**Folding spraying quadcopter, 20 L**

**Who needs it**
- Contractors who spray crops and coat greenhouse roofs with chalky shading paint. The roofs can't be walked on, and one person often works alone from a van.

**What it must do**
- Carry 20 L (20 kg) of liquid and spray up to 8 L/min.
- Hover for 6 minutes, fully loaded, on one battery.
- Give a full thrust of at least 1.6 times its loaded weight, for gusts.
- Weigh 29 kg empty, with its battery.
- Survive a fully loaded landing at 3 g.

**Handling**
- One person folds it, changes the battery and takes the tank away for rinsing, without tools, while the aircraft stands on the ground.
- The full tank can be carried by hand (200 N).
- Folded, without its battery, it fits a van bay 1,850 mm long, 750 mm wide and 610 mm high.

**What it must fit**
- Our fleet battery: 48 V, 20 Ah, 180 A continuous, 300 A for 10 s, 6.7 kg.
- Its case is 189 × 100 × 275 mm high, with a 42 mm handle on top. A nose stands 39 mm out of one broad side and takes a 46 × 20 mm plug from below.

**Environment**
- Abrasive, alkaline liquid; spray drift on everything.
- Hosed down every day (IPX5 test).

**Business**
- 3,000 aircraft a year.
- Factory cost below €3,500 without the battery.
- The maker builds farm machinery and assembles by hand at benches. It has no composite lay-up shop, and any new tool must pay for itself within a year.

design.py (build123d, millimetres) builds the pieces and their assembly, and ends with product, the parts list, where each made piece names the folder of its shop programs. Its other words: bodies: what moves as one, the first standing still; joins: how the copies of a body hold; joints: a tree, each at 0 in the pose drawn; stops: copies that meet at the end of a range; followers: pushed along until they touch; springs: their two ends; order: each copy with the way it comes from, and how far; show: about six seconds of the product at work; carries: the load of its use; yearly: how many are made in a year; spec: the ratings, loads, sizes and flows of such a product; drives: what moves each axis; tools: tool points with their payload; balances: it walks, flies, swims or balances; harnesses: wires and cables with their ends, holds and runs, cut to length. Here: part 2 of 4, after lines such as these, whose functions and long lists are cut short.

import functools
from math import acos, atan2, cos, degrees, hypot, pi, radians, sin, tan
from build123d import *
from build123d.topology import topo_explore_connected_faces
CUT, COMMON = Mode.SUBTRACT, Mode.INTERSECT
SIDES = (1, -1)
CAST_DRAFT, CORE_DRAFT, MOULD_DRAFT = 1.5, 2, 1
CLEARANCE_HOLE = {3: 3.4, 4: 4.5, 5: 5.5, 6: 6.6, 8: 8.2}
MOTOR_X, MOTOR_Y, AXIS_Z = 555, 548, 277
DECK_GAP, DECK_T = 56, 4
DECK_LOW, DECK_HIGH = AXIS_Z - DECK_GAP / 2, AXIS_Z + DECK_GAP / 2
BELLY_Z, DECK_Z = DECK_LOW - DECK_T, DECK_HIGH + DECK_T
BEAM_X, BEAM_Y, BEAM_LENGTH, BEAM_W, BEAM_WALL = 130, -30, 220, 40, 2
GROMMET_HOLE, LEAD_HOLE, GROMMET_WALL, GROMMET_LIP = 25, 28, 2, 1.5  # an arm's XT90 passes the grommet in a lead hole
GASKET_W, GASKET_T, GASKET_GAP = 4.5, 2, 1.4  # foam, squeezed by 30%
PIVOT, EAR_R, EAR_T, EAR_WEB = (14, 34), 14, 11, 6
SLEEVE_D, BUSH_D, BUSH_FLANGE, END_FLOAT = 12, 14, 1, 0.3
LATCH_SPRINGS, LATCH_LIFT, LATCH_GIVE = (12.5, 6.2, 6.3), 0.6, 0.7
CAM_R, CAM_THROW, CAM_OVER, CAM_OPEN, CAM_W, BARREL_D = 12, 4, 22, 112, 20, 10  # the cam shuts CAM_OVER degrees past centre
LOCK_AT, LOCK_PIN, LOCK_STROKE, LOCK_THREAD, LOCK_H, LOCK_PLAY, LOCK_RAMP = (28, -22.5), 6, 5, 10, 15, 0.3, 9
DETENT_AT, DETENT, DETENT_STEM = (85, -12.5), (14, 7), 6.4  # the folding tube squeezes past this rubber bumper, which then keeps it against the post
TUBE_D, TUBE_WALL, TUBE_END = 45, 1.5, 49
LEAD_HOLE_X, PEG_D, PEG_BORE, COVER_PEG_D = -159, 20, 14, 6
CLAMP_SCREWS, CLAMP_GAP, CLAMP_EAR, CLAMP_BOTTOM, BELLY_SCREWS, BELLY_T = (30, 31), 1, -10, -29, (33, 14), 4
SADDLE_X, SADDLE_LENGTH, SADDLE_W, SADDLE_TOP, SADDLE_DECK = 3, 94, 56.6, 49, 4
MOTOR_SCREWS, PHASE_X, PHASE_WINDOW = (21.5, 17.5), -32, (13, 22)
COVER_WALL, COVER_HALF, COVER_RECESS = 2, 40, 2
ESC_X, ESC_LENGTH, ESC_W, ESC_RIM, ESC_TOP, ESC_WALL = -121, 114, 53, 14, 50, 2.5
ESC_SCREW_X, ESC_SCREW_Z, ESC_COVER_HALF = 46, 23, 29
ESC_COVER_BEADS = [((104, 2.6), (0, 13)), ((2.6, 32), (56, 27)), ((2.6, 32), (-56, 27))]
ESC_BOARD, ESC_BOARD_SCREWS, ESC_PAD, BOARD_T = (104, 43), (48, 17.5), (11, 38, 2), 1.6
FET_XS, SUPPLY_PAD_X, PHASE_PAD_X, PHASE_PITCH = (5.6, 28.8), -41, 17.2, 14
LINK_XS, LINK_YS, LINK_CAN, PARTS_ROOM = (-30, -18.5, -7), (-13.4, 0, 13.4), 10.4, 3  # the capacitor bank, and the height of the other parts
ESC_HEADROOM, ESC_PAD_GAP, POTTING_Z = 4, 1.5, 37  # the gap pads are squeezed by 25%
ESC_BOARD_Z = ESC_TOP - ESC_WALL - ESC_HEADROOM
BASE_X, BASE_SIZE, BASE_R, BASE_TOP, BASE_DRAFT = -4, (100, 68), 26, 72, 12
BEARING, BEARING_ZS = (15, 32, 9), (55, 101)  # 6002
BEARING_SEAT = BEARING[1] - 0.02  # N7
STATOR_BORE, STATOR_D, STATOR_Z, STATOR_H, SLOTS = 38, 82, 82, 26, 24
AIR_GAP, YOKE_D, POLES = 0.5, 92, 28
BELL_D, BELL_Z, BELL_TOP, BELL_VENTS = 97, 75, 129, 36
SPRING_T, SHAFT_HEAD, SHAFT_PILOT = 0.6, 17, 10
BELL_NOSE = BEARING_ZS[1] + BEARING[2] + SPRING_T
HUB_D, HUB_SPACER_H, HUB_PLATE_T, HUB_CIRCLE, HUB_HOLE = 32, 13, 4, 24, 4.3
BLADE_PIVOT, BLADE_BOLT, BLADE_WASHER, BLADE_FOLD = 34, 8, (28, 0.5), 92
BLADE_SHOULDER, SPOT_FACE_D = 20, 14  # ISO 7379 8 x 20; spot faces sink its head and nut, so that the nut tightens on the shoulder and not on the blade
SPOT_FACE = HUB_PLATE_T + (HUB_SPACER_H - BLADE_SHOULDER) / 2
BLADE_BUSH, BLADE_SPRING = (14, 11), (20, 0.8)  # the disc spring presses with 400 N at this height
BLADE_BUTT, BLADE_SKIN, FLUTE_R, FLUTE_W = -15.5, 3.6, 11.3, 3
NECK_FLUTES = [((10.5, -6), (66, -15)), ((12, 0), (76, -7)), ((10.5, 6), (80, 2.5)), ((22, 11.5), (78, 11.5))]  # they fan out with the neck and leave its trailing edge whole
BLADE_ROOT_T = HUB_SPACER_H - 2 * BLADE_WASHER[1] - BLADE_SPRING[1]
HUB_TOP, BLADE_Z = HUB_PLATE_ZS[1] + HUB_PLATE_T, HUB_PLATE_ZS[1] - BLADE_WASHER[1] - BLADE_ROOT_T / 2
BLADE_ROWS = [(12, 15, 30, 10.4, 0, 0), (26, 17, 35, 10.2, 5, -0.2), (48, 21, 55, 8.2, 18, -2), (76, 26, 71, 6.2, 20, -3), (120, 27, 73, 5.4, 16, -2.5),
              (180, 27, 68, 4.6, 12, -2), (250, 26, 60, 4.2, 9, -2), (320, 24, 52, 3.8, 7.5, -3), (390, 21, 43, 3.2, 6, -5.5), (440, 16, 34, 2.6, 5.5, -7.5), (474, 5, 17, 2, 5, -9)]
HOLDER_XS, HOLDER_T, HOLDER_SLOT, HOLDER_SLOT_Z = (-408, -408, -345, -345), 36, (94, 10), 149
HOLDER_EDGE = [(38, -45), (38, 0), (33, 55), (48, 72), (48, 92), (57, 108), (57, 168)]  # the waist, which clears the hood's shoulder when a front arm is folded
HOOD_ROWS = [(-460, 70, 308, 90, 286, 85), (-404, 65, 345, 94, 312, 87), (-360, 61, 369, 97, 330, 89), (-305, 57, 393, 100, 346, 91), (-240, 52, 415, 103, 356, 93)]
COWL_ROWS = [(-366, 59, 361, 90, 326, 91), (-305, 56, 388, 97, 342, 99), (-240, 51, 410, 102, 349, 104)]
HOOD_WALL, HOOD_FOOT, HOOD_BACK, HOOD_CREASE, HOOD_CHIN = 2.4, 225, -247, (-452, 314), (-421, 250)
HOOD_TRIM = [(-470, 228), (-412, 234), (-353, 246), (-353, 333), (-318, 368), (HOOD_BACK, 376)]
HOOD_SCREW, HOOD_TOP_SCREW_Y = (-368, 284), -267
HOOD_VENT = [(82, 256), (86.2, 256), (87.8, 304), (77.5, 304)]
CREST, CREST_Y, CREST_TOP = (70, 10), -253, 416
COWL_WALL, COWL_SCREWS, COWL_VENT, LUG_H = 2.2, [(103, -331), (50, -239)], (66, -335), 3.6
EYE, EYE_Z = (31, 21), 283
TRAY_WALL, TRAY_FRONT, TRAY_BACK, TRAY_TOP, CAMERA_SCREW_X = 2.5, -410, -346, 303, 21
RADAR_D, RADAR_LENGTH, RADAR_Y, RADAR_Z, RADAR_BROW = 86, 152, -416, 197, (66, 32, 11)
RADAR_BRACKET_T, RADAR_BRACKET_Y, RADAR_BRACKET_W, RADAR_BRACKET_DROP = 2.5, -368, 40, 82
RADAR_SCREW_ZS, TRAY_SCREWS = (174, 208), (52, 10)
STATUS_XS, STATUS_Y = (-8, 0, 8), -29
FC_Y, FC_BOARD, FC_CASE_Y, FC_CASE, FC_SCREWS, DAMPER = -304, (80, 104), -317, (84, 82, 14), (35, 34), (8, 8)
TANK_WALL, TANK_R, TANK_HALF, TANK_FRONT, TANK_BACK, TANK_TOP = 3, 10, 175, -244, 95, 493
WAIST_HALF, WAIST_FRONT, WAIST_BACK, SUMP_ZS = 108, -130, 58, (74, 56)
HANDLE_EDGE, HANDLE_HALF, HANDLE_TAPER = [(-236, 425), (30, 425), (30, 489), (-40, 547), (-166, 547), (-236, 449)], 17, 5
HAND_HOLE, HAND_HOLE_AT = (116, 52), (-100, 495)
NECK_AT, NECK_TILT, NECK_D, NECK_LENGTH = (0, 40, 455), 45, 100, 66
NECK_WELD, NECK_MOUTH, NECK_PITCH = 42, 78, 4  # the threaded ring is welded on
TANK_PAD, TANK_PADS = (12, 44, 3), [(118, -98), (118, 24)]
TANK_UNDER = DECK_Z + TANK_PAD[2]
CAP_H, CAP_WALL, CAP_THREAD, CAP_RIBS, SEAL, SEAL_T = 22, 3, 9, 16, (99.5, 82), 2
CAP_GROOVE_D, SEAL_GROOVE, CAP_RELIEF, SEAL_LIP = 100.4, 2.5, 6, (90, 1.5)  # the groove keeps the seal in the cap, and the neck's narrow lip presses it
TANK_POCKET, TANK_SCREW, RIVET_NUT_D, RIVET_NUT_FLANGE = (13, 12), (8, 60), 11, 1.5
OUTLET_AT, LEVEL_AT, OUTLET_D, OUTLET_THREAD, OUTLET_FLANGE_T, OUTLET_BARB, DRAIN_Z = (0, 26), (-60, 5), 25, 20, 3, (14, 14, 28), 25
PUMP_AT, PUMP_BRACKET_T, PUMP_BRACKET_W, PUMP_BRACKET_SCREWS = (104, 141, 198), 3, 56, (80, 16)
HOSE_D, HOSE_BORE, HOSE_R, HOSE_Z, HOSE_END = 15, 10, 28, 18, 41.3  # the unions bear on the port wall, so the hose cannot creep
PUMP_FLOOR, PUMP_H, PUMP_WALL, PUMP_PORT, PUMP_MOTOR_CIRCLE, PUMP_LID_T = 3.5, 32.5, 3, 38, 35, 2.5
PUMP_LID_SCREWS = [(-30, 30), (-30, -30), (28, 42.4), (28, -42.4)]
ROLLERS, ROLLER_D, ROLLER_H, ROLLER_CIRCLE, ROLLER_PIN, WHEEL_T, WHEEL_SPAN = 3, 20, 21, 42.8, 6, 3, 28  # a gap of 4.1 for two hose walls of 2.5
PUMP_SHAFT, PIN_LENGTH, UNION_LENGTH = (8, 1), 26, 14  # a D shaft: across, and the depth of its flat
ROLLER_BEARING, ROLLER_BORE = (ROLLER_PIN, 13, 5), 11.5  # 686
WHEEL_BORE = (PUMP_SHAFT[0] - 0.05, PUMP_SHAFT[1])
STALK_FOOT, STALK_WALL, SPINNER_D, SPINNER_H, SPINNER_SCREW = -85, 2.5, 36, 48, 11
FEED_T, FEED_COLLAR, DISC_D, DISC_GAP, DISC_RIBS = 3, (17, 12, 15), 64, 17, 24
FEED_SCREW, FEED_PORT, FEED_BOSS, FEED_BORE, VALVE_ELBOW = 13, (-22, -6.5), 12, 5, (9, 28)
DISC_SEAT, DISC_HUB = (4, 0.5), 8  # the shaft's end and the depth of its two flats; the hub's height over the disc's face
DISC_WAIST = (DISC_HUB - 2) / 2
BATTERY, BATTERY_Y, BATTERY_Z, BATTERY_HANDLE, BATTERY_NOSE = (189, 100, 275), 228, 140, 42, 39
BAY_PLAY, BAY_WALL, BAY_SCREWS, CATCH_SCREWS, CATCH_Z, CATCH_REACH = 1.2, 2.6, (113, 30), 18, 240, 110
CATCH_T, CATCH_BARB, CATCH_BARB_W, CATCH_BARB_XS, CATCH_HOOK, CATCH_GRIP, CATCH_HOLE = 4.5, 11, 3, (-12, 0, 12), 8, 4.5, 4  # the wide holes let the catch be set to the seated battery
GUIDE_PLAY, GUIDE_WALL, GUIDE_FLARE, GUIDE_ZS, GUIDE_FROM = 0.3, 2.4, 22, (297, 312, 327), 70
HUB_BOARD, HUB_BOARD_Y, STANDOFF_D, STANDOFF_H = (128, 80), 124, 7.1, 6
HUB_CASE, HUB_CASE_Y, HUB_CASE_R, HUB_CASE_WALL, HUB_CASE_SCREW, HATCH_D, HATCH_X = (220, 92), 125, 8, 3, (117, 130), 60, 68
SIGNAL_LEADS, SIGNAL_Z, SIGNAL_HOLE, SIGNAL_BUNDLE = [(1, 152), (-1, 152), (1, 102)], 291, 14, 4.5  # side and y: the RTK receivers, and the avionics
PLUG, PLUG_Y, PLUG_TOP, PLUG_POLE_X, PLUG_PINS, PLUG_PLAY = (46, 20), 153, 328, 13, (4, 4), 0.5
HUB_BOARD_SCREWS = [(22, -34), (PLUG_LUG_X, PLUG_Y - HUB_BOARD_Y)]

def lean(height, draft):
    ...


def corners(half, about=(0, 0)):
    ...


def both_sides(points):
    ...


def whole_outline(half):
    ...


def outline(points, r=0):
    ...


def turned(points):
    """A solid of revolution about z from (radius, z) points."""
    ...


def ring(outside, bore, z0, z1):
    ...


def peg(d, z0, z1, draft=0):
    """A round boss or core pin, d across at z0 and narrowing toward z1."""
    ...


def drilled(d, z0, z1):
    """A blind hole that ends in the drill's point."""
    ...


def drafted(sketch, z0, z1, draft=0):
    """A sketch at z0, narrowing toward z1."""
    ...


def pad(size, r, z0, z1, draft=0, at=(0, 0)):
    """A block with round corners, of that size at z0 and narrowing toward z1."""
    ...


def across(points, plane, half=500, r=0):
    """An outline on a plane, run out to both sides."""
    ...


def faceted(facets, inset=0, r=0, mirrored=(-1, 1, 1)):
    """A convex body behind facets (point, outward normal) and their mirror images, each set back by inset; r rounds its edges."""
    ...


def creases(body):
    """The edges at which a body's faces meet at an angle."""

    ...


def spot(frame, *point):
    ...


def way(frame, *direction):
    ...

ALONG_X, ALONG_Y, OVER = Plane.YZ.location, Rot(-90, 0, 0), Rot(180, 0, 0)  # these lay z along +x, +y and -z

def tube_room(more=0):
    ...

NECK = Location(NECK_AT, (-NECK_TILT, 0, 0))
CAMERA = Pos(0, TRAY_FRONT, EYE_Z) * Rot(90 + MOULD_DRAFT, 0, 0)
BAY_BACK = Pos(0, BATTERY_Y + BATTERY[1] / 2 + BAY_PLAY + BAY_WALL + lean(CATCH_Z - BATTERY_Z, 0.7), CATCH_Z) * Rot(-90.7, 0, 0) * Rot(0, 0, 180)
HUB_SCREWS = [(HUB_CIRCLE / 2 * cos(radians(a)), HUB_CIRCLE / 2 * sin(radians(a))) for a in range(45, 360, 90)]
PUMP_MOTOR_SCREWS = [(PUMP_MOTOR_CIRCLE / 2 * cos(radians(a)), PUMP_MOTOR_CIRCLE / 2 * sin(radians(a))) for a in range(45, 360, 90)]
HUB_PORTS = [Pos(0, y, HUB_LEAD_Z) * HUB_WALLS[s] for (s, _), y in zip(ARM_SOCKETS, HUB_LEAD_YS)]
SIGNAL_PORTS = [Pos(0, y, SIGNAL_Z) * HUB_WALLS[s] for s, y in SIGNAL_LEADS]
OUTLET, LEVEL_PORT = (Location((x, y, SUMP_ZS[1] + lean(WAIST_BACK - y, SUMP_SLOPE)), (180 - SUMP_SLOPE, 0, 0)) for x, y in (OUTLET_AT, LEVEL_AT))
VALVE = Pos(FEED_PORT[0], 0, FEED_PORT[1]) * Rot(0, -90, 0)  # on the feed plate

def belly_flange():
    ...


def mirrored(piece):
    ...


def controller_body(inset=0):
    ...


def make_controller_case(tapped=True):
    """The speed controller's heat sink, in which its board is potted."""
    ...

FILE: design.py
def controller_cover_body(inset=0):
    half, end = ESC_COVER_HALF, ESC_LENGTH / 2 + 3.3
    section = [(-10, -25.8), (13, -25.3), (half + 2, -9), (half + 2, 3), (half, 7), (half, 46), (half - 5, 53), (-10, 54)]
    with BuildPart() as p:
        with BuildSketch(Plane.YZ):
            add(outline(section, 3))
            if inset:
                offset(amount=-inset)
        extrude(amount=end + 10, both=True)
        split(bisect_by=Plane((inset - end, 0, 0), z_dir=(1, -lean(1, MOULD_DRAFT), 0)))
        split(bisect_by=Plane.YZ.offset(end + inset), keep=Keep.BOTTOM)
    return p.part


def make_controller_cover_left():
    end = ESC_LENGTH / 2
    with BuildPart() as p:
        add(controller_cover_body())
        add(controller_cover_body(COVER_WALL), mode=CUT)
        split(bisect_by=Plane.XZ.offset(-0.2), keep=Keep.BOTTOM)
        add(tube_room(0.4), mode=CUT)
        add(pad((ESC_LENGTH - 1, ESC_W - 1), 4, 44, 60), mode=CUT)  # the fins stand out of the top
        add(across([(-end - 10, -13), (14 - end, -13), (28 - end, -30), (-end - 10, -30)], Plane.XZ), mode=CUT)
        add([Plane.XZ * pad(size, 1, -ESC_COVER_HALF, -ESC_COVER_HALF - 0.8, 30, at) for size, at in ESC_COVER_BEADS])
        add(ALONG_Y * peg(COVER_PEG_D + 0.2, ESC_COVER_HALF + 1, TUBE_D / 2 - 3, MOULD_DRAFT))  # keys the cover to the tube
        add(ALONG_Y * peg(3, TUBE_D / 2 - 3, ESC_COVER_HALF - 1, MOULD_DRAFT), mode=CUT)
        with Locations(*(Pos(s * ESC_SCREW_X, 0, ESC_SCREW_Z) * ALONG_Y for s in SIDES)):
            add(peg(8, ESC_COVER_HALF - 1, ESC_W / 2 - lean(ESC_SCREW_Z - 4 - ESC_RIM, CAST_DRAFT)))
            Hole(CLEARANCE_HOLE[3] / 2)
    return p.part


def make_controller_cover_right():
    return mirrored(make_controller_cover_left())


def bare_board(size, holes, leads=(), hole=3.2):
    with BuildPart() as p:
        with BuildSketch():
            RectangleRounded(*size, 2)
            with Locations(*holes):
                Circle(hole / 2, mode=CUT)
            for place in leads:
                with Locations(place):
                    Circle(2.2, mode=CUT)  # for a heavy lead or pin
        extrude(amount=BOARD_T)
    return p.part


def make_controller_board():
    leads = [(SUPPLY_PAD_X, s * PHASE_PITCH / 2) for s in SIDES] + [(PHASE_PAD_X, k * PHASE_PITCH) for k in (-1, 0, 1)]
    return bare_board(ESC_BOARD, corners(ESC_BOARD_SCREWS), leads)


def make_potting():
    # Poured into the upturned case, over the board and the roots of its leads; the resin between the board's small parts is not drawn
    with BuildPart() as p:
        add(controller_body(ESC_WALL))
        split(bisect_by=Plane.XY.offset(POTTING_Z))
        add([make_controller_case(), pad(ESC_BOARD, 2, ESC_BOARD_Z - BOARD_T - PARTS_ROOM, ESC_TOP)], mode=CUT)
        with Locations(*((x, y) for x in LINK_XS for y in LINK_YS)):
            Hole(LINK_CAN / 2)
    return p.part


# ---------------------------------------------------------------- motor and propeller


def base_skirt(inset=0):
    return pad([v - 2 * inset for v in BASE_SIZE], BASE_R - inset, SADDLE_TOP, BASE_TOP - inset, BASE_DRAFT, (BASE_X, 0))


def base_casting():
    """The motor base before its seats are cut."""
    top, middle = BEARING_ZS[1] + BEARING[2], BASE_TOP - 1.25
    with BuildPart() as p:
        add(base_skirt())
        fillet(p.edges().group_by(Axis.Z)[-1], 3)
        add(base_skirt(2.5), mode=CUT)
        add(turned([(0, SADDLE_TOP), (19, SADDLE_TOP), (19.6, middle), (20.9, middle), (20.6, STATOR_Z + 0.4), (19.9, STATOR_Z + 0.4), (19.3, top), (0, top)]))
        for x, y in corners(MOTOR_SCREWS):
            with Locations(Plane((x, y), x_dir=(x, y), z_dir=(0, 0, 1))):
                add([peg(10.5, middle, SADDLE_TOP, CAST_DRAFT), pad((10, 3.6), 0, middle, SADDLE_TOP, CAST_DRAFT, (-6, 0))])
                add(peg(4.1, SADDLE_TOP, BASE_TOP - 3, CAST_DRAFT), mode=CUT)
        low, high = BEARING_ZS[0] + BEARING[2] - 0.4, BEARING_ZS[1] + 0.4
        add(turned([(0, SADDLE_TOP), (15.7, SADDLE_TOP), (15.2, low), (14.4, low), (14.1, middle), (14.8, high), (15.3, high), (15.7, top), (0, top)]), mode=CUT)
        add(pad(PHASE_WINDOW, 4, BASE_TOP, BASE_TOP - 3, 5, (PHASE_X, 0)), mode=CUT)
        add(pad((8, 20), 3, BASE_TOP, BASE_TOP - 3, 5, (30, 0)), mode=CUT)  # drain
    return p.part


def make_motor_base():
    r, top = BEARING_SEAT / 2, BEARING_ZS[1] + BEARING[2]
    with BuildPart() as p:
        add(base_casting())
        add(ring(46, STATOR_BORE - 0.06, STATOR_Z, top), mode=CUT)
        for mouth, floor, s in ((SADDLE_TOP, BEARING_ZS[0] + BEARING[2], 1), (top, BEARING_ZS[1], -1)):  # seats for 6002 bearings
            add(turned([(0, mouth), (r + 0.4, mouth), (r, mouth + s * 0.4), (r, floor), (0, floor)]), mode=CUT)
        with Locations(*corners(MOTOR_SCREWS)):
            add(drilled(5, SADDLE_TOP, SADDLE_TOP + 16), mode=CUT)
    return p.part


def bell_vents():
    return [place * pad((8, 5), 0, BELL_TOP + 1, BELL_TOP - 8, 4) for place in PolarLocations(BELL_D / 2 - 3, BELL_VENTS)]


def bell_casting(stock=0):
    r, shoulder, seat = BELL_D / 2, BELL_TOP - 8, STATOR_Z + STATOR_H + 1
    with BuildPart() as p:
        add(turned([(6.2, BELL_TOP), (r - 7, BELL_TOP), (r - 3.5, BELL_TOP - 2), (r - 0.6, shoulder), (r, BELL_Z), (YOKE_D / 2 - 0.25, BELL_Z), (YOKE_D / 2 - 1.2, seat - 0.4),
                    (r - 4.2, seat - 0.4), (r - 4.6, shoulder + 2), (r - 8, BELL_TOP - 3), (12, BELL_TOP - 3), (11.5, BELL_NOSE + 2), (10, BELL_NOSE + 1), (9.9, BELL_NOSE - 0.4), (7, BELL_NOSE - 0.4)]))
        with Locations(*HUB_SCREWS):
            add(peg(9, BELL_TOP - 2, BELL_NOSE + 3, CORE_DRAFT))
        with PolarLocations(25, 8):
            add(pad((30, 2.6), 0, BELL_TOP - 2, BELL_TOP - 9, 3))  # fan ribs
        add(bell_vents(), mode=CUT)
        if stock:
            add(ring(HUB_D + 2, 12.4, BELL_TOP, BELL_TOP + stock))  # the propeller's seat is faced
    return p.part


def make_motor_bell():
    with BuildPart() as p:
        add(bell_casting())
        add(peg(YOKE_D + 0.06, BELL_Z, STATOR_Z + STATOR_H + 1), mode=CUT)
        add(peg(YOKE_D + 1.06, BELL_Z, BELL_Z + 1, 45), mode=CUT)
        add(peg(24, BELL_Z, BELL_NOSE), mode=CUT)
        add(peg(BEARING[0], BELL_Z, BELL_TOP), mode=CUT)
        with Locations(*HUB_SCREWS):
            add(peg(4, BELL_NOSE, BELL_TOP), mode=CUT)
    return p.part


def shaft_profile():
    """From the retainer's end up: two bearing journals, the seat that is pressed into the bell, the head."""
    r, z = BEARING[0] / 2, BEARING_ZS[0]
    return [(r - 0.5, z), (r, z + 0.5), (r, BELL_NOSE), (r + 0.02, BELL_NOSE + 1), (r + 0.02, BELL_TOP), (SHAFT_HEAD / 2, BELL_TOP), (SHAFT_HEAD / 2, BELL_TOP + 4)]


def pilot_profile():
    """From the head up: the pilot that centres both hub plates."""
    r = SHAFT_PILOT / 2 - 0.015
    return [(r, shaft_profile()[-1][1]), (r, HUB_TOP - 1), (r - 1, HUB_TOP)]


def make_motor_shaft():
    with BuildPart() as p:
        add(turned([(0, BEARING_ZS[0]), *shaft_profile(), *pilot_profile(), (0, HUB_TOP)]))
        add(drilled(6, BEARING_ZS[0], BEARING_ZS[0] + 15), mode=CUT)
    return p.part


def make_hub_spacer():
    with BuildPart() as p:
        with BuildSketch():
            Circle(HUB_D / 2)
            Circle(SHAFT_HEAD / 2 + 0.05, mode=CUT)
            with Locations(*HUB_SCREWS):
                Circle(HUB_HOLE / 2, mode=CUT)
        extrude(amount=HUB_SPACER_H)
    return p.part


def make_hub_plate():
    with BuildPart() as p:
        with BuildSketch():
            SlotCenterToCenter(2 * BLADE_PIVOT, HUB_D, rotation=90)
            Circle(SHAFT_PILOT / 2, mode=CUT)  # H7
            with Locations((0, BLADE_PIVOT), (0, -BLADE_PIVOT)):
                Circle(BLADE_BOLT / 2, mode=CUT)  # H7 for ISO 7379 shoulder screws
            with Locations(*HUB_SCREWS):
                Circle(HUB_HOLE / 2, mode=CUT)
        extrude(amount=HUB_PLATE_T)
        with Locations(*((0, s * BLADE_PIVOT, HUB_PLATE_T) for s in SIDES)):
            Hole(SPOT_FACE_D / 2, SPOT_FACE)
    return p.part


def blade_point(row, along, side):
    """A point of a blade's section. along: 0 at the leading edge, 1 at the trailing edge; side: 1 on the back, 0 on the camber line, -1 on the face."""
    x, lead, chord, thickness, twist, height = row
    foil = min(twist / 5, 1) * min(x / 76, 1)
    half = thickness * max(along * (1 - along), 0) ** 0.5 * (1 + foil * (0.4 - 0.9 * along))
    u, v, a = chord * (0.5 - along), foil * 0.12 * chord * along * (1 - along) + side * half, radians(twist)
    return Vector(x, lead + (u - chord / 2) * cos(a) - v * sin(a), height + u * sin(a) + v * cos(a))


def blade_section(row):
    steps = 20
    points = [blade_point(row, (1 - cos(2 * pi * k / steps)) / 2, 1 if k % steps < steps / 2 else -1) for k in range(15, 15 + steps)]
    return Face(Wire([Edge.make_spline(points, periodic=True, parameters=list(range(steps + 1)))]))


def blade_paddle():
    """The root, whose flanks meet the hub's spacer when the blade is folded; the gate lies on its flat butt."""
    half = BLADE_PIVOT * sin(radians(BLADE_FOLD)) - HUB_D / 2
    with BuildSketch() as sketch:
        with Locations((4, 0)):
            SlotCenterToCenter(4, 2 * half)
        split(bisect_by=Plane.YZ.offset(BLADE_BUTT))
    return sketch.sketch


def root_flute():
    with BuildSketch() as sketch:
        with BuildLine(mode=Mode.PRIVATE) as path:
            Line((14, FLUTE_R), (0, FLUTE_R))
            ThreePointArc((0, FLUTE_R), (-FLUTE_R, 0), (0, -FLUTE_R))
            Line((0, -FLUTE_R), (14, -FLUTE_R))
        SlotArc(path.wire(), FLUTE_W)
    return sketch.sketch


def blade_foil():
    with BuildPart() as p:
        loft([blade_section(row) for row in BLADE_ROWS])
    return p.part


def neck_flutes(grow=0):
    """Grooves in the neck's face, whose floors follow its back."""
    with BuildSketch() as sketch:
        for start, end in NECK_FLUTES:
            SlotCenterPoint((Vector(start) + Vector(end)) / 2, end, FLUTE_W + 0.4 + grow)
    room = Pos(-4, 0, grow - BLADE_SKIN) * blade_foil()
    return [drafted(face, -14, 3, MOULD_DRAFT) & room for face in sketch.faces()]


@functools.cache
def make_blade_ccw():
    """Root and neck carry 3.5 kN and the flapping, and are cored by flutes along that load. Blades are fitted in pairs, matched to 0.1 g at the tip."""
    half = BLADE_ROOT_T / 2
    with BuildPart() as p:
        add(blade_foil())
        add([drafted(blade_paddle(), 0, s * half, MOULD_DRAFT) for s in SIDES])
        add([drafted(root_flute(), s * half, s * 1.8, 2) for s in SIDES], mode=CUT)
        add(neck_flutes(), mode=CUT)
        Hole(BLADE_BUSH[0] / 2)
    return p.part


def make_blade_cw():
    return mirrored(make_blade_ccw())


def make_blade_holder():
    """Foam, pushed over the tube from the side; the blades slip in through a slit."""
    with BuildPart() as p:
        with BuildSketch() as face:
            add(outline(whole_outline(HOLDER_EDGE), 12))
            Circle(TUBE_D / 2 - 0.3, mode=CUT)
            Polygon((0, 18), (-24, 18), (-45, 25), (-45, -25), (-24, -18), (0, -18), align=None, mode=CUT)
            with Locations((0, HOLDER_SLOT_Z)):
                SlotOverall(*HOLDER_SLOT, mode=CUT)
                Rectangle(70, 4, align=(Align.MAX, Align.CENTER), mode=CUT)
        extrude(amount=HOLDER_T / 2, both=True)
    return p.part


# ---------------------------------------------------------------- nose


def nose_loft(rows, foot, inset):
    with BuildPart() as p:
        for y, top_x, top_z, side_x, side_z, foot_x in rows:
            with BuildSketch(Plane.XZ.offset(-y)):
                Polygon(*whole_outline([(foot_x - inset, foot - inset), (side_x - inset, side_z - 0.45 * inset), (top_x - 0.4 * inset, top_z - 1.13 * inset)]), align=None)
        loft()
    return p.part


@functools.cache
def hood_body(inset=0):
    (y0, z0), (y1, z1) = HOOD_CREASE, HOOD_CHIN
    with BuildPart() as p:
        add(nose_loft(HOOD_ROWS, HOOD_FOOT, inset))
        split(bisect_by=Plane((0, y0, z0), z_dir=(0, z1 - z0, y0 - y1)).offset(-inset), keep=Keep.BOTTOM)
        for s in SIDES:
            split(bisect_by=Plane((s * 74, y0, z0), z_dir=(s * 0.8, -0.55, -0.25)).offset(-inset), keep=Keep.BOTTOM)
        fillet(p.edges().filter_by(lambda e: e.center().Z > HOOD_FOOT + 5 and e.center().Y < HOOD_BACK), 4 - inset)
    return p.part


def on_hood(start, direction):
    """The frame on the hood's skin where a line from inside comes out."""
    point, normal = max(hood_body().find_intersection_points(Axis(start, direction)), key=lambda hit: hit[0].dot(Vector(direction)))
    return Plane(point, z_dir=normal).location


@functools.cache
def hood_seats():
    return [*(on_hood((0, *HOOD_SCREW), (s, 0, 0)) for s in SIDES), on_hood((0, HOOD_TOP_SCREW_Y, DECK_Z), (0, 0, 1))]


def eye(grow, y0, y1, flare):
    """The oval round the camera, widening forward."""
    with BuildPart() as p:
        for y, more in ((y0, grow), (y1, grow + lean(y1 - y0, flare))):
            with BuildSketch(Plane((0, y, EYE_Z), x_dir=(1, 0, 0), z_dir=(0, -1, 0))):
                Ellipse(EYE[0] / 2 + more, EYE[1] / 2 + more)
        loft()
    return p.part


def hood_vents():
    """A wedge-shaped slot in each cheek."""
    return [Plane.XZ * drafted(outline([(s * x, z) for x, z in HOOD_VENT][::s], 1.4), 450, 396, MOULD_DRAFT) for s in SIDES]


def crest(grow=0):
    """The cowl's ridge, which stands through a notch in the hood's rear edge."""
    return pad([v + 2 * grow for v in CREST], 3 + grow, CREST_TOP - 18, CREST_TOP + grow, MOULD_DRAFT, (0, CREST_Y))


def crest_notch():
    return Plane.XZ * pad((CREST[0] + 2, 40), 0, -HOOD_BACK, CREST[1] / 2 + 0.6 - CREST_Y, 3, (0, CREST_TOP))


def make_hood(holes=True):
    with BuildPart() as p:
        add(hood_body())
        add(hood_body(HOOD_WALL) - eye(2.2, -428, -450, 14), mode=CUT)
        add(across([*HOOD_TRIM, (HOOD_BACK, 450), (-200, 450), (-200, 200), (-470, 200)], Plane.YZ), mode=CUT)
        add(across(whole_outline([(81, 226), (75, HOOD_CHIN[1])]), Plane.XZ), mode=CUT)  # clears the radar
        add(eye(0, -420, -450, 9), mode=CUT)
        add([*hood_vents(), crest_notch()], mode=CUT)
        if holes:
            with Locations(*hood_seats()):
                add(peg(3.2, -5, 2), mode=CUT)
    return p.part


def cowl_body(inset=0):
    with BuildPart() as p:
        add(nose_loft(COWL_ROWS, DECK_Z + GASKET_GAP, inset))
        for s, y in zip(SIDES, (HOOD_BACK + 1, COWL_ROWS[0][0] + 1)):
            split(bisect_by=Plane((0, y - s * inset, DECK_Z), z_dir=(0, s, lean(1, MOULD_DRAFT))), keep=Keep.BOTTOM)
    return p.part


def cowl_vents():
    return [pad((14, 5), 2, 380, 330, MOULD_DRAFT, (s * (86 + k), -322 + 11 * k)) for s in SIDES for k in range(6)]


def gasket_lug():
    """A screw's boss, which stands on the deck and so sets the gasket's squeeze."""
    return peg(8, GASKET_GAP, 0, 3)


def make_cowl(holes=True):
    """The black housing behind the hood. It seals the flight controller in against the deck, so the louvres in its shoulders are blind."""
    (x0, y0), (x1, y1) = COWL_SCREWS
    with BuildPart() as p:
        add([cowl_body(), crest(), hood_seats()[2] * peg(13, -6, -HOOD_WALL - 0.2, 25)])
        with Locations(*both_sides([(x0 - 2, y0), (x1, y1 - 2)])):
            add(pad((16, 16), 4, DECK_Z + GASKET_GAP, DECK_Z + LUG_H, MOULD_DRAFT))
        add([cowl_body(COWL_WALL), crest(-COWL_WALL)], mode=CUT)
        add(hood_seats()[2] * peg(10, -6, -9, 25))
        add(Compound(cowl_vents()) - cowl_body(1), mode=CUT)
        with Locations(*((x, y, DECK_Z) for x, y in both_sides(COWL_SCREWS))):
            add(gasket_lug())
            add(peg(CLEARANCE_HOLE[4], 0, LUG_H), mode=CUT)
        if holes:
            add(hood_seats()[2] * peg(2.4, -12, 0), mode=CUT)
    return p.part


def gasket_edges(half):
    """The outer and the inner edge of a gasket, from the corners (x, y, radius) of its +x half, front first."""
    inner = [(x - GASKET_W, min(max(y, half[0][1] + GASKET_W), half[-1][1] - GASKET_W), 3.5) for x, y, _ in half]
    return [[*edge, *((-x, y, r) for x, y, r in reversed(edge))] for edge in (half, inner)]


def gasket(half):
    outer, inner = (outline([corner[:2] for corner in edge], edge[0][2]) for edge in gasket_edges(half))
    with BuildPart() as p:
        extrude(outer - inner, GASKET_T)
    return p.part


COWL_FOOT = [(row[-1], min(row[0], HOOD_BACK + 2), 1) for row in COWL_ROWS]


def make_cowl_gasket():
    return gasket(COWL_FOOT)


def tray_body(inset=0):
    side = hood_seats()[0]
    facets = [((0, 0, BELLY_Z - TRAY_WALL), (0, 0, -1)), ((0, 0, TRAY_TOP + 2 * inset), (0, 0, 1)), ((0, TRAY_BACK + 2 * inset, TRAY_TOP), (0, 1, -0.02)),
              (spot(CAMERA, 0, 0, 0), way(CAMERA, 0, 0, 1)), (spot(side, 0, 0, -HOOD_WALL - 0.2), way(side, 0, 0, 1)), ((70, TRAY_FRONT, BELLY_Z), (0.8, -0.55, -0.1))]
    return faceted([(point, tuple(round(v, 4) for v in normal)) for point, normal in facets], inset)


def make_nose_tray(holes=True):
    with BuildPart() as p:
        add(tray_body())
        lands = pad((220, 12), 0, BELLY_Z - 1, HOOD_SCREW[1] + 6, MOULD_DRAFT, (0, HOOD_SCREW[0])) - Pos(0, 0, -6) * tray_body(6.6)
        add(tray_body(TRAY_WALL) - lands, mode=CUT)
        add(Pos(0, TRAY_FRONT) * across(whole_outline([(16, EYE_Z - 12), (17, TRAY_TOP + 10)]), Plane.XZ, 6, 5), mode=CUT)  # for the camera's snout
        with Locations(*corners(TRAY_SCREWS, (0, RADAR_BRACKET_Y))):
            add(peg(CLEARANCE_HOLE[4], BELLY_Z - 5, BELLY_Z + 1), mode=CUT)
        if holes:
            add([seat * peg(2.4, -12, 0) for seat in hood_seats()[:2]], mode=CUT)
            add([CAMERA * Pos(s * CAMERA_SCREW_X, 0) * peg(CLEARANCE_HOLE[3], -5, 1) for s in SIDES], mode=CUT)
    return p.part


def channel(half, depth, t, width):
    """A strip bent to a U: its back lies on z = 0, its legs rise, and half reaches their outer faces."""
    with BuildPart() as p:
        with BuildSketch(Plane.XZ) as section:
            Polygon(*whole_outline([(half, 0), (half, depth), (half - t, depth), (half - t, t)]), align=None)
            fillet(section.vertices().group_by(Axis.Y)[1], t)
            fillet(section.vertices().group_by(Axis.Y)[0], 2 * t)
        extrude(amount=width / 2, both=True)
        fillet(p.edges().filter_by(Axis.X).group_by(Axis.Z)[-1], 12)
    return p.part


def make_radar_bracket():
    with BuildPart() as p:
        add(channel(RADAR_LENGTH / 2 + RADAR_BRACKET_T, RADAR_BRACKET_DROP, RADAR_BRACKET_T, RADAR_BRACKET_W))
        with Locations(*corners(TRAY_SCREWS), *(Pos(0, 0, BELLY_Z - TRAY_WALL - z) * ALONG_X for z in RADAR_SCREW_ZS)):
            Hole(CLEARANCE_HOLE[4] / 2)
    return p.part


def flight_case_body(inset=0):
    return pad([v - 2 * inset for v in FC_CASE[:2]], 8 - inset, -bool(inset), FC_CASE[2] - inset, 3)


def make_flight_case(holes=True):
    # The finned lid of the flight controller, which stands on the board
    h = FC_CASE[2]
    with BuildPart() as p:
        add(flight_case_body())
        with GridLocations(6, 0, 9, 1):
            add(pad((2.6, 56), 1, h, h + 5, 5, (0, 8)))
        wells = [(x * 1.2, y * 1.2) for x, y in corners(FC_SCREWS)]
        add(flight_case_body(2.4) - [pad((27, 27), 6, h, -1, 3, at) for at in wells], mode=CUT)
        add([pad((23, 23), 4, h, 3, 3, at) for at in wells], mode=CUT)
        if holes:
            with Locations(*corners(FC_SCREWS)):
                Hole(CLEARANCE_HOLE[3] / 2)
            with Locations(*((x, STATUS_Y) for x in STATUS_XS)):
                Hole(1.5)  # the status lights shine through
    return p.part


def make_flight_board():
    return bare_board(FC_BOARD, corners(FC_SCREWS, (0, FC_CASE_Y - FC_Y)))


# ---------------------------------------------------------------- battery bay


def make_hub_board():
    return bare_board(HUB_BOARD, both_sides(HUB_BOARD_SCREWS), both_sides(corners(PLUG_PINS, (PLUG_POLE_X, PLUG_Y - HUB_BOARD_Y))), hole=4.3)


def hub_case_room():
    return pad([v - 2 * HUB_CASE_WALL for v in HUB_CASE], HUB_CASE_R - HUB_CASE_WALL, DECK_HIGH - GASKET_GAP, DECK_LOW + GASKET_GAP, 0.55, (0, HUB_CASE_Y))


def make_hub_case(holes=True):
    """A wall round the hub board, sealed to the decks, which are its floor and its lid."""
    with BuildPart() as p:
        add(pad(HUB_CASE, HUB_CASE_R, DECK_LOW + GASKET_GAP, DECK_HIGH - GASKET_GAP, 0.55, (0, HUB_CASE_Y)))
        with Locations(*both_sides([(*HUB_CASE_SCREW, DECK_LOW)])):
            add([pad((18, 11), 2, GASKET_GAP, LUG_H, MOULD_DRAFT), gasket_lug()])
            add(peg(CLEARANCE_HOLE[4], 0, LUG_H), mode=CUT)
        add(hub_case_room(), mode=CUT)
        if holes:
            add([port * peg(d, -1, HUB_CASE_WALL + 1) for d, ports in ((GROMMET_HOLE, HUB_PORTS), (SIGNAL_HOLE, SIGNAL_PORTS)) for port in ports], mode=CUT)
    return p.part


HUB_CASE_FOOT = [(HUB_CASE[0] / 2, HUB_CASE_Y - s * HUB_CASE[1] / 2, HUB_CASE_R) for s in SIDES]


def make_hub_gasket():
    return gasket(HUB_CASE_FOOT)


def make_connector_collar():
    """Seals the battery connector in the upper deck, and takes the knocks on it."""
    lip = GROMMET_WALL + GROMMET_LIP
    with BuildPart() as p:
        for grow, z0, z1 in ((lip, -GROMMET_LIP, 0), (GROMMET_WALL, 0, DECK_T), (lip, DECK_T, DECK_T + GROMMET_LIP)):
            add(pad([v + 2 * grow for v in PLUG], 5 + grow, z0, z1))
        add(pad([v - 0.6 for v in PLUG], 4.7, -GROMMET_LIP, DECK_T + GROMMET_LIP), mode=CUT)
    return p.part


def bay_body(inset=0):
    top = DECK_Z + BAY_WALL
    grow = 2 * (BAY_PLAY + BAY_WALL - inset + lean(top - BATTERY_Z, 0.7))
    return pad((BATTERY[0] + grow, BATTERY[1] + grow), 12 - inset, top, BATTERY_Z - BAY_WALL + inset, 0.7, (0, BATTERY_Y))


def make_battery_bay(holes=True):
    with BuildPart() as p:
        add(bay_body())
        add(pad((2 * BAY_SCREWS[0] + 16, 2 * BAY_SCREWS[1] + 18), 6, DECK_Z + BAY_WALL, DECK_Z, 2, (0, BATTERY_Y)))
        add(bay_body(BAY_WALL), mode=CUT)
        add([pad((66, 66), 10, BATTERY_Z + 1, BATTERY_Z - 5, at=(s * 43, BATTERY_Y)) for s in SIDES], mode=CUT)  # drains
        with Locations(*corners(BAY_SCREWS, (0, BATTERY_Y))):
            add(peg(5, DECK_Z - 1, DECK_Z + 5), mode=CUT)
        if holes:
            add([BAY_BACK * Pos(s * CATCH_SCREWS, 0) * peg(CATCH_HOLE, -5, 1) for s in SIDES], mode=CUT)
    return p.part


def guide_body(inset=0):
    (foot, throat, top), grow = GUIDE_ZS, GUIDE_PLAY + GUIDE_WALL - inset
    with BuildPart() as p:
        for z, more in ((foot, (1 if inset else -1) * lean(throat - foot, MOULD_DRAFT)), (throat, 0), (top, lean(top - throat, GUIDE_FLARE))):
            with BuildSketch(Plane.XY.offset(z)):
                RectangleRounded(*(v + 2 * (grow + more) for v in BATTERY[:2]), 10 + grow + more)
        loft(ruled=True)
    return p.part


def make_battery_guide():
    """A slippery funnel round one end of the bay's mouth."""
    top = GUIDE_ZS[2]
    with BuildPart() as p:
        add([guide_body(), pad((32, 2 * BAY_SCREWS[1] + 16), 6, top, top - GUIDE_WALL, 2, (BAY_SCREWS[0] - 8, 0))])
        with Locations(*((BAY_SCREWS[0], s * BAY_SCREWS[1]) for s in SIDES)):
            add(peg(10, top, DECK_Z + BAY_WALL, MOULD_DRAFT))
            add(peg(5, top, DECK_Z, MOULD_DRAFT), mode=CUT)
        add(guide_body(GUIDE_WALL), mode=CUT)
        split(bisect_by=Plane((GUIDE_FROM, 0, top), z_dir=(1, 0, lean(1, MOULD_DRAFT))))
    return p.part


def catch_windows():
    """The steel that forms the barbs' hooked faces comes through these."""
    return [pad((CATCH_BARB_W + 1, 4), 0, CATCH_T, -CATCH_BARB, MOULD_DRAFT, (x, CATCH_REACH - 1.7)) for x in CATCH_BARB_XS]

def make_battery_catch():
    """A leaf whose barbs spring into a notch of the battery. They are hooked along their path, so a pull cannot lever them out; y runs up it and z away from the bay."""
    with BuildPart() as p:
        add(pad((2 * CATCH_SCREWS + 12, CATCH_REACH + 60), 6, 0, CATCH_T, MOULD_DRAFT, (0, CATCH_REACH / 2 + 6)))
        add(catch_windows(), mode=CUT)
        with Locations(*((x, 0) for x in CATCH_BARB_XS)):
            add(faceted([((CATCH_BARB_W / 2, 0, 0), (1, 0, -0.02)), ((0, 0, 0), (0, 0, 1)), ((0, CATCH_REACH, 0), (0, -1, lean(1, CATCH_HOOK))), ((0, 0, -CATCH_BARB), (0, 0, -1)),
                         ((0, CATCH_REACH + 2 * CATCH_BARB, 0), (0, 0.5, -0.9))]))
        with Locations(*both_sides([(CATCH_SCREWS, 0)])):
            add(peg(7, CATCH_T, 8, 1))
            Hole(1.15)
    return p.part


# ---------------------------------------------------------------- tank


@functools.cache
def tank_body(inset=0):
    """A waist that drops through the frame, wide shoulders that rest on the decks, a hump, the handle and the filler neck."""
    front, cheek = ((0, TANK_FRONT, 0), (0, -1, 0)), ((85, TANK_FRONT, 0), (57, -90, 0))
    brow, nape = ((0, TANK_FRONT, 445), (0, -48, 84)), ((0, TANK_BACK, 418), (0, 1, 1))
    shoulders = [front, cheek, brow, nape, ((0, TANK_BACK, 0), (0, 1, 0)), ((TANK_HALF, 0, 0), (1, 0, 0)), ((TANK_HALF, 25, 0), (1, 1, 0)), ((114, 0, 460), (1, 0, 3)),
                 ((TANK_HALF, 0, 354), (1, 0, -1)), ((0, 0, TANK_UNDER), (0, 0, -1)), ((0, TANK_FRONT, 340), (0, -1, -3)), ((0, TANK_BACK, 350), (0, 1, -1)), ((0, 0, 470), (0, 0, 1))]
    hump = [front, cheek, brow, nape, ((0, 0, TANK_TOP), (0, 0, 1)), ((88, 0, TANK_TOP), (33, 0, 26)), ((0, 0, 430), (0, 0, -1))]
    waist = [((WAIST_HALF, 0, 0), (1, 0, 0)), ((0, WAIST_FRONT, 0), (0, -1, 0)), ((0, WAIST_BACK, 0), (0, 1, 0)), ((0, 0, 360), (0, 0, 1)),
             ((0, WAIST_FRONT, SUMP_ZS[0]), (0, SUMP_ZS[1] - SUMP_ZS[0], WAIST_FRONT - WAIST_BACK))]
    with BuildPart() as p:
        with BuildSketch(Plane.YZ):
            add(outline(HANDLE_EDGE, 14))
            if inset:
                offset(amount=-inset)
            with Locations(HAND_HOLE_AT):
                SlotOverall(*(v + 2 * inset for v in HAND_HOLE), mode=CUT)
        extrude(amount=TANK_HALF, both=True)
        for s in SIDES:
            split(bisect_by=Plane((s * HANDLE_HALF, 0, HANDLE_EDGE[3][1]), z_dir=(s, 0, lean(1, HANDLE_TAPER))).offset(-inset), keep=Keep.BOTTOM)
        fillet([edge for edge in p.edges() if abs(edge.center().X) > 1], TANK_R - inset)
        add([faceted(shoulders, inset, TANK_R), faceted(hump, inset, TANK_R), faceted(waist, inset, TANK_R)])
        neck = peg(NECK_D - 2 * inset, -30, NECK_WELD - inset)
        add(NECK * neck.fillet(7 - inset, neck.edges().group_by(Axis.Z)[-1]))
        fillet(creases(p.part), 3 + inset)
        pocket = peg(TANK_POCKET[0] + 2 * inset, WAIST_HALF + 1, WAIST_HALF - TANK_POCKET[1] - inset, MOULD_DRAFT)
        add([Pos(0, BEAM_Y, AXIS_Z) * Rot(0, s * 90, 0) * pocket.fillet(2 + inset, pocket.edges().group_by(Axis.Z)[0]) for s in SIDES], mode=CUT)
        fillet([edge for edge in creases(p.part) if edge.center().Z < DECK_HIGH], 6 - inset)
    return p.part


def make_tank():
    with BuildPart() as p:
        add(tank_body())
        add([tank_body(TANK_WALL), NECK * peg(NECK_MOUTH, NECK_WELD - 5, NECK_WELD + 1)], mode=CUT)
        with Locations(OUTLET, LEVEL_PORT):
            add(peg(OUTLET_D, -5, 1), mode=CUT)
    return p.part


def make_tank_pad():
    return pad(TANK_PAD[:2], 3, 0, TANK_PAD[2])


def make_filler_cap(threaded=True):
    """z = 0 is the face that presses the seal. Its threads and grooves are cut after moulding."""
    rim = CAP_WALL - CAP_H
    with BuildPart() as p:
        add(peg(NECK_D + 7, rim, CAP_WALL, 1.2))
        fillet(p.edges().sort_by(Axis.Z)[-1], 2.5)
        add(peg(NECK_D + 16, rim, rim + CAP_WALL, 2))
        with PolarLocations(NECK_D / 2 + 4.2, CAP_RIBS):
            add(pad((7, 2.2), 0.8, rim + CAP_WALL, 0, 1.2))
        add(peg(NECK_D - NECK_PITCH + 0.6, rim, 0, MOULD_DRAFT), mode=CUT)
        add(peg(17, 0, -2.5, 2))
        add(peg(10.4, -2.5, CAP_WALL, MOULD_DRAFT), mode=CUT)
        if threaded:
            add(ring(NECK_D, NECK_MOUTH, rim, rim + CAP_THREAD), mode=CUT)
            add([ring(CAP_GROOVE_D, NECK_MOUTH, z, z + width) for z, width in ((rim + CAP_THREAD, CAP_RELIEF), (-SEAL_GROOVE, SEAL_GROOVE))], mode=CUT)
            Hole(6)  # M12 x 1.5 for the vent
    return p.part


def make_cap_seal():
    return ring(*SEAL, 0, SEAL_T)


# ---------------------------------------------------------------- pumps and atomisers


def make_pump_bracket():
    """Hangs under the rear deck, so that the tank lifts out without the pumps."""
    reach = BELLY_Z - PUMP_AT[2]
    with BuildPart() as p:
        add(channel(PUMP_AT[0], reach + PUMP_BRACKET_W / 2, PUMP_BRACKET_T, PUMP_BRACKET_W))
        with Locations(*corners(PUMP_BRACKET_SCREWS)):
            Hole(CLEARANCE_HOLE[5] / 2)
        with Locations(Pos(0, 0, reach) * ALONG_X):
            Hole(11.1)
            with Locations(*PUMP_MOTOR_SCREWS):
                Hole(CLEARANCE_HOLE[3] / 2)
    return p.part


def pump_outline(grow):
    """The hose's track and the port wall, grown outward."""
    r = HOSE_R + HOSE_D / 2 + grow
    with BuildSketch() as sketch:
        with BuildLine():
            Polyline((0, -r), (PUMP_PORT + grow, -r), (PUMP_PORT + grow, r), (0, r))
            ThreePointArc((0, r), (-r, 0), (0, -r))
        make_face()
    return sketch.sketch


def make_pump_body():
    with BuildPart() as p:
        add(drafted(pump_outline(PUMP_WALL + 0.3), PUMP_H, 0, 0.6))
        with Locations(*PUMP_LID_SCREWS):
            add(peg(8, PUMP_H, PUMP_H - 11, MOULD_DRAFT))
            add(peg(2.9, PUMP_H, PUMP_H - 11, 0.5), mode=CUT)
        add(drafted(pump_outline(0.16), PUMP_H, PUMP_FLOOR, 0.6), mode=CUT)
        for s in SIDES:
            with BuildSketch(Plane((PUMP_PORT - 1, s * HOSE_R, HOSE_Z), x_dir=(0, 1, 0), z_dir=(1, 0, 0))):
                Circle(HOSE_D / 2 - 0.3)
                Polygon(*whole_outline([(HOSE_D / 2 - 0.3, 0), (HOSE_D / 2 - 0.1, PUMP_H - HOSE_Z)]), align=None)
            extrude(amount=PUMP_WALL + 3, mode=CUT)
        Hole(11.1)
        with Locations(*((x, y, PUMP_FLOOR) for x, y in PUMP_MOTOR_SCREWS)):
            add([peg(6.8, 0, -1.7, 45), peg(CLEARANCE_HOLE[3], 0, -PUMP_FLOOR)], mode=CUT)
    return p.part


def make_pump_lid():
    with BuildPart() as p:
        with BuildSketch():
            add(pump_outline(PUMP_WALL + 0.3))
            with Locations(*PUMP_LID_SCREWS):
                Circle(5)
                Circle(1.9, mode=CUT)
        extrude(amount=PUMP_LID_T)
        with Locations(*((PUMP_PORT + 1.7, s * HOSE_R) for s in SIDES)):
            add(pad((2.2, HOSE_D - 1.2), 0, 0, HOSE_Z + HOSE_D / 2 - 0.5 - PUMP_H, MOULD_DRAFT))  # tongues hold the hose in its ports
    return p.part


def d_section(d, flat):
    with BuildSketch() as sketch:
        Circle(d / 2)
        with Locations((d - flat, 0)):
            Rectangle(d, d, mode=CUT)
    return sketch.sketch


def make_pump_wheel(broached=True):
    """Two of these, pressed hub to hub on the motor's shaft, hold the rollers' pins. The shaft's flat drives them, and floor and lid keep them on."""
    with BuildPart() as p:
        add(peg(ROLLER_CIRCLE + 13, WHEEL_T, 0, 2))
        add(peg(14.5, WHEEL_T, WHEEL_SPAN / 2, MOULD_DRAFT))
        add(drafted(d_section(WHEEL_BORE[0] - 0.1, WHEEL_BORE[1]), WHEEL_SPAN / 2, 0, 0.6), mode=CUT)
        if broached:
            extrude(d_section(*WHEEL_BORE), WHEEL_SPAN, mode=CUT)
        with PolarLocations(ROLLER_CIRCLE / 2, ROLLERS):
            add(peg(8, WHEEL_T, (WHEEL_SPAN - ROLLER_H) / 2))  # touches the bearing's inner ring only
            add(peg(ROLLER_PIN, WHEEL_SPAN / 2, (WHEEL_SPAN - PIN_LENGTH) / 2), mode=CUT)
    return p.part


ROLLER_SEAT = ROLLER_BEARING[1] - 0.06


def make_pump_roller():
    r, h, floor = ROLLER_D / 2, ROLLER_H / 2, ROLLER_H / 2 - ROLLER_BEARING[2]
    half = [(ROLLER_BORE / 2, floor), (ROLLER_SEAT / 2, floor), (ROLLER_SEAT / 2, h - 0.4), (ROLLER_SEAT / 2 + 0.4, h), (r - 0.5, h), (r, h - 0.5)]
    return turned([*half, *((a, -z) for a, z in reversed(half))])


def stalk_body(inset=0):
    h = STALK_FOOT - CLAMP_BOTTOM
    with BuildPart() as p:
        for z, length, width in ((0, 58, 36), (-24, 51, 34), (h + inset, SPINNER_D, 32)):
            with BuildSketch(Plane.XY.offset(z)):
                SlotOverall(length - 2 * inset, width - 2 * inset)
        loft(ruled=True)
    return p.part


def make_atomiser_stalk():
    h = STALK_FOOT - CLAMP_BOTTOM
    with BuildPart() as p:
        add([belly_flange(), stalk_body()])
        add(stalk_body(STALK_WALL), mode=CUT)
        add(peg(PEG_BORE, h - 1, h + 4), mode=CUT)  # the motor's plug passes
        with Locations(*both_sides([(SPINNER_SCREW, 0)])):
            add(peg(CLEARANCE_HOLE[3], h - 1, h + 4), mode=CUT)
    return p.part


def feed_passage(beyond=0):
    reach = FEED_PORT[0] + FEED_COLLAR[1] / 2 - 1.5
    return VALVE * turned([(0, beyond), (3.35 + lean(9 + beyond, 0.5), beyond), (3.35, -9), (FEED_BORE / 2, -10), (FEED_BORE / 2 - 0.1, reach), (0, reach)])


def make_feed_plate(tapped=True):
    """Leads the liquid from the valve into a collar round the disc's hub, where it leaves through an even ring gap. z = 0 is the motor's face."""
    (x, z), (collar, bore, drop) = FEED_PORT, FEED_COLLAR
    with BuildPart() as p:
        with BuildSketch(Plane.YZ):
            with Locations((0, z)):
                Circle(FEED_BOSS / 2)
            Polygon(*whole_outline([(FEED_BOSS / 2, z), (FEED_BOSS / 2 + lean(z, 2), 0)]), align=None)
        extrude(amount=x)
        add([peg(SPINNER_D, 0, -FEED_T, 2), peg(collar, 0, -drop, MOULD_DRAFT)])
        add([peg(bore, -drop, -FEED_T, MOULD_DRAFT), peg(5.6, -FEED_T, 0, 2), feed_passage()], mode=CUT)
        if tapped:
            add(VALVE * peg(8, 0, -7), mode=CUT)  # M8 x 1 for the valve
        with Locations((0, FEED_SCREW), (0, -FEED_SCREW)):
            add(peg(3.6, -FEED_T, 0, 1), mode=CUT)
    return p.part


def disc_seat():
    """The shaft's section, halfway along the disc's bore."""
    return Plane.XY.offset(DISC_WAIST) * (d_section(*DISC_SEAT) & Rot(0, 0, 180) * d_section(*DISC_SEAT))


def make_atomiser_disc():
    r = DISC_D / 2
    with BuildPart() as p:
        add(turned([(0, -2), (r - 4, -2), (r, 0.6), (r - 0.1, 1.6), (r - 1.5, 1.6), (r - 4.6, 0), (5, 0), (4.6, DISC_HUB), (0, DISC_HUB)]))
        with PolarLocations(r - 11.5, DISC_RIBS):
            add(pad((19, 1.2), 0, -0.2, 1.4, 3))  # these sling the film off as threads
        extrude(disc_seat(), DISC_HUB - DISC_WAIST, both=True, taper=-0.5, mode=CUT)
    return p.part


# ---------------------------------------------------------------- standard parts

# head across, head high, key
CAP_HEADS = {3: (5.5, 3, 2.5), 4: (7, 4, 3), 5: (8.5, 5, 4)}
BUTTON_HEADS = {3: (5.7, 1.65, 2), 4: (7.6, 2.2, 2.5), 5: (9.5, 2.75, 3), 6: (10.5, 3.3, 4), 8: (14, 4.4, 5)}
SUNK_HEADS = {3: (6.72, 1.86, 2), 4: (8.96, 2.48, 2.5)}
LOCK_NUTS = {4: (7, 3.2, 5), 5: (8, 4.7, 6.2), 6: (10, 5.2, 7), 8: (13, 6.8, 9.2)}  # across flats, hexagon high, all high


def keyed(profile, key, top, depth):
    with BuildPart() as p:
        add(turned(profile))
        with BuildSketch(Plane.XY.offset(top)):
            RegularPolygon(key / 2, 6, major_radius=False)
        extrude(amount=-depth, mode=CUT)
    return p.part


def shank(d, length):
    return [(0, -length), (0.38 * d, -length), (d / 2, 0.12 * d - length)]


def cap_screw(d, length):
    head, h, key = CAP_HEADS[d]
    return keyed([*shank(d, length), (d / 2, 0), (head / 2, 0), (head / 2, 0.9 * h), (0.45 * head, h), (0, h)], key, h, 0.55 * h)


def button_screw(d, length):
    head, h, key = BUTTON_HEADS[d]
    return keyed([*shank(d, length), (d / 2, 0), (head / 2, 0), (head / 2, 0.15 * h), (0.45 * head, 0.4 * h), (0.62 * key, h), (0, h)], key, h, 0.6 * h)


def sunk_screw(d, length):
    head, h, key = SUNK_HEADS[d]
    return keyed([*shank(d, length), (d / 2, -h), (head / 2, 0), (0, 0)], key, 0, 0.7 * h)


def tapping_screw(d, length):
    with BuildPart() as p:
        add(turned([(0, -length), (0.1 * d, -length), (d / 2, 0.8 * d - length), (d / 2, 0), (0.95 * d, 0), (0.95 * d, 0.48 * d), (0.63 * d, 0.83 * d), (0, 0.83 * d)]))
        add([pad(size, 0, 0.4 * d, d) for size in ((d, 0.2 * d), (0.2 * d, d))], mode=CUT)
    return p.part


def hex_nut(d, flats, h, top=0):
    with BuildPart() as p:
        with BuildSketch():
            RegularPolygon(flats / 2, 6, major_radius=False)
        extrude(amount=h)
        if top:
            add(peg(0.94 * flats, h, top, 18))
        Hole(d / 2)
    return p.part


def lock_nut(d):
    return hex_nut(d, *LOCK_NUTS[d])


def make_blade_bolt():
    r = BLADE_BOLT / 2 - 0.015
    return keyed([*shank(6, BLADE_SHOULDER + 11), (3, -BLADE_SHOULDER), (r, -BLADE_SHOULDER), (r, 0), (6.5, 0), (6.5, 4.5), (5.5, 5.5), (0, 5.5)], 4, 5.5, 3.3)


def make_outer_ring():
    return ring(BEARING[1], 20.6, 0, BEARING[2])  # one solid with its balls and seals


def make_inner_ring():
    return ring(20.4, BEARING[0], 0, BEARING[2])


def make_wave_washer():
    return ring(20, 15.3, 0, SPRING_T)  # at its fitted height, without its waves


def make_pivot_bush():
    return turned([(SLEEVE_D / 2, -EAR_T), (BUSH_D / 2 + 0.02, -EAR_T), (BUSH_D / 2 + 0.02, 0), (10, 0), (10, BUSH_FLANGE), (SLEEVE_D / 2, BUSH_FLANGE)])


def make_latch_springs():
    return ring(*LATCH_SPRINGS[:2], 0, LATCH_SPRINGS[2])  # the stack at its fitted height, as one ring


def make_blade_spring():
    (d, h), t = BLADE_SPRING, 0.6
    return turned([(4.1, 0), (4.4, 0), (d / 2, h - t), (d / 2, h), (d / 2 - 0.3, h), (4.1, t)])


def make_lock_body():
    with BuildPart() as p:
        add([peg(LOCK_THREAD, -DECK_T, 0), hex_nut(LOCK_PIN, 12, 5), peg(11, 5, LOCK_H)])
        Hole(LOCK_PIN / 2 + 0.025)
    return p.part


def make_lock_pin():
    r, tip = LOCK_PIN / 2, -DECK_T - LOCK_STROKE
    return turned([(0, tip), (r - 0.5, tip), (r, tip + 0.5), (r, LOCK_H), (5.5, LOCK_H), (5.5, LOCK_H + 4), (9, LOCK_H + 7), (9, LOCK_H + 10), (7, LOCK_H + 12), (0, LOCK_H + 12)])


def make_barrel_nut():
    with BuildPart() as p:
        Cylinder(BARREL_D / 2, CAM_W)
        add(ALONG_X * peg(6, -BARREL_D, BARREL_D), mode=CUT)
    return p.part


def make_rivet_nut():
    r, bore = RIVET_NUT_D / 2, TANK_SCREW[0] / 2
    return turned([(bore, -12), (r, -12), (r, 0), (7.5, 0), (7.5, RIVET_NUT_FLANGE), (bore, RIVET_NUT_FLANGE)])


def make_tank_screw():
    return turned([*shank(*TANK_SCREW), (TANK_SCREW[0] / 2, 0), (8, 0), (8, 12), (15, 12), (15, 17), (14, 18), (0, 18)])


def make_tube_plug():
    r = TUBE_D / 2 - TUBE_WALL + 0.02
    return turned([(0, 0), (r, 0), (r, -11), (r - 0.5, -12), (r - 1.5, -12), (r - 1.5, -2), (0, -2)])  # its ribs, 43 across when free, are left out


def make_fold_detent():
    (d, h), stem = DETENT, DETENT_STEM / 2
    return turned([(0, -h), (d / 2 - 2, -h), (d / 2, 1.5 - h), (d / 2, 0), (stem, 0), (stem, DECK_T), (stem + 1, DECK_T), (stem - 1, DECK_T + 3), (0, DECK_T + 3)])


def grommet(hole, t, bore=None):
    """As squeezed into its hole, in a wall of thickness t."""
    r, lip, inside = hole / 2, GROMMET_LIP, hole / 2 - GROMMET_WALL if bore is None else bore / 2
    return turned([(inside, -lip), (r + lip, -lip), (r + lip, 0), (r, 0), (r, t), (r + lip, t), (r + lip, t + lip), (inside, t + lip)])


def make_tube_grommet():
    """As it lies in the tube's curved wall."""
    bore = TUBE_D - 2 * TUBE_WALL
    with BuildPart() as p:
        add(ring(LEAD_HOLE + 2 * GROMMET_LIP, LEAD_HOLE - 2 * GROMMET_WALL, 0, TUBE_D))
        add(ALONG_X * ring(TUBE_D + 2 * GROMMET_LIP, bore - 2 * GROMMET_LIP, -LEAD_HOLE, LEAD_HOLE), mode=COMMON)
        add(ALONG_X * ring(TUBE_D, bore, -LEAD_HOLE, LEAD_HOLE) - peg(LEAD_HOLE, 0, TUBE_D), mode=CUT)
    return p.part


def make_hatch_plug():
    with BuildPart() as p:
        add([grommet(HATCH_D, DECK_T), peg(HATCH_D, DECK_T, DECK_T + GROMMET_LIP)])
    return p.part


def make_damper():
    d, h = DAMPER
    return turned([(0, -DECK_T), (1.5, -DECK_T), (1.5, 0), (d / 2, 0), (d / 2, h), (1.5, h), (1.5, h - 4), (0, h - 4)])


# ---------------------------------------------------------------- bought units


def make_stator():
    with BuildPart() as p:
        with BuildSketch(Plane.XY.offset(STATOR_Z)):
            Circle(STATOR_D / 2)
            Circle(STATOR_BORE / 2, mode=CUT)
            with PolarLocations(STATOR_D / 2 - 6, SLOTS, 180 / SLOTS):
                Rectangle(14, 1, mode=CUT)
        extrude(amount=STATOR_H)
        with PolarLocations(-PHASE_X + 1.5, SLOTS):
            add(pad((12, 6), 0, STATOR_Z - 4, STATOR_Z + STATOR_H + 4))  # coils
    return p.part


def make_magnet_ring():
    r = STATOR_D / 2 + AIR_GAP
    with BuildPart() as p:
        with BuildSketch(Plane.XY.offset(STATOR_Z - 1)):
            Circle(YOKE_D / 2)
            Circle(r, mode=CUT)
            with PolarLocations(r, POLES):
                Rectangle(5, 1.6, mode=CUT)
        extrude(amount=STATOR_H + 2)
    return p.part


def make_arm_lamp():
    with BuildPart() as p:
        add(pad((30, 46), 9, 0, 27, 3))
        fillet(p.edges().group_by(Axis.Z)[-1], 5)
    return p.part
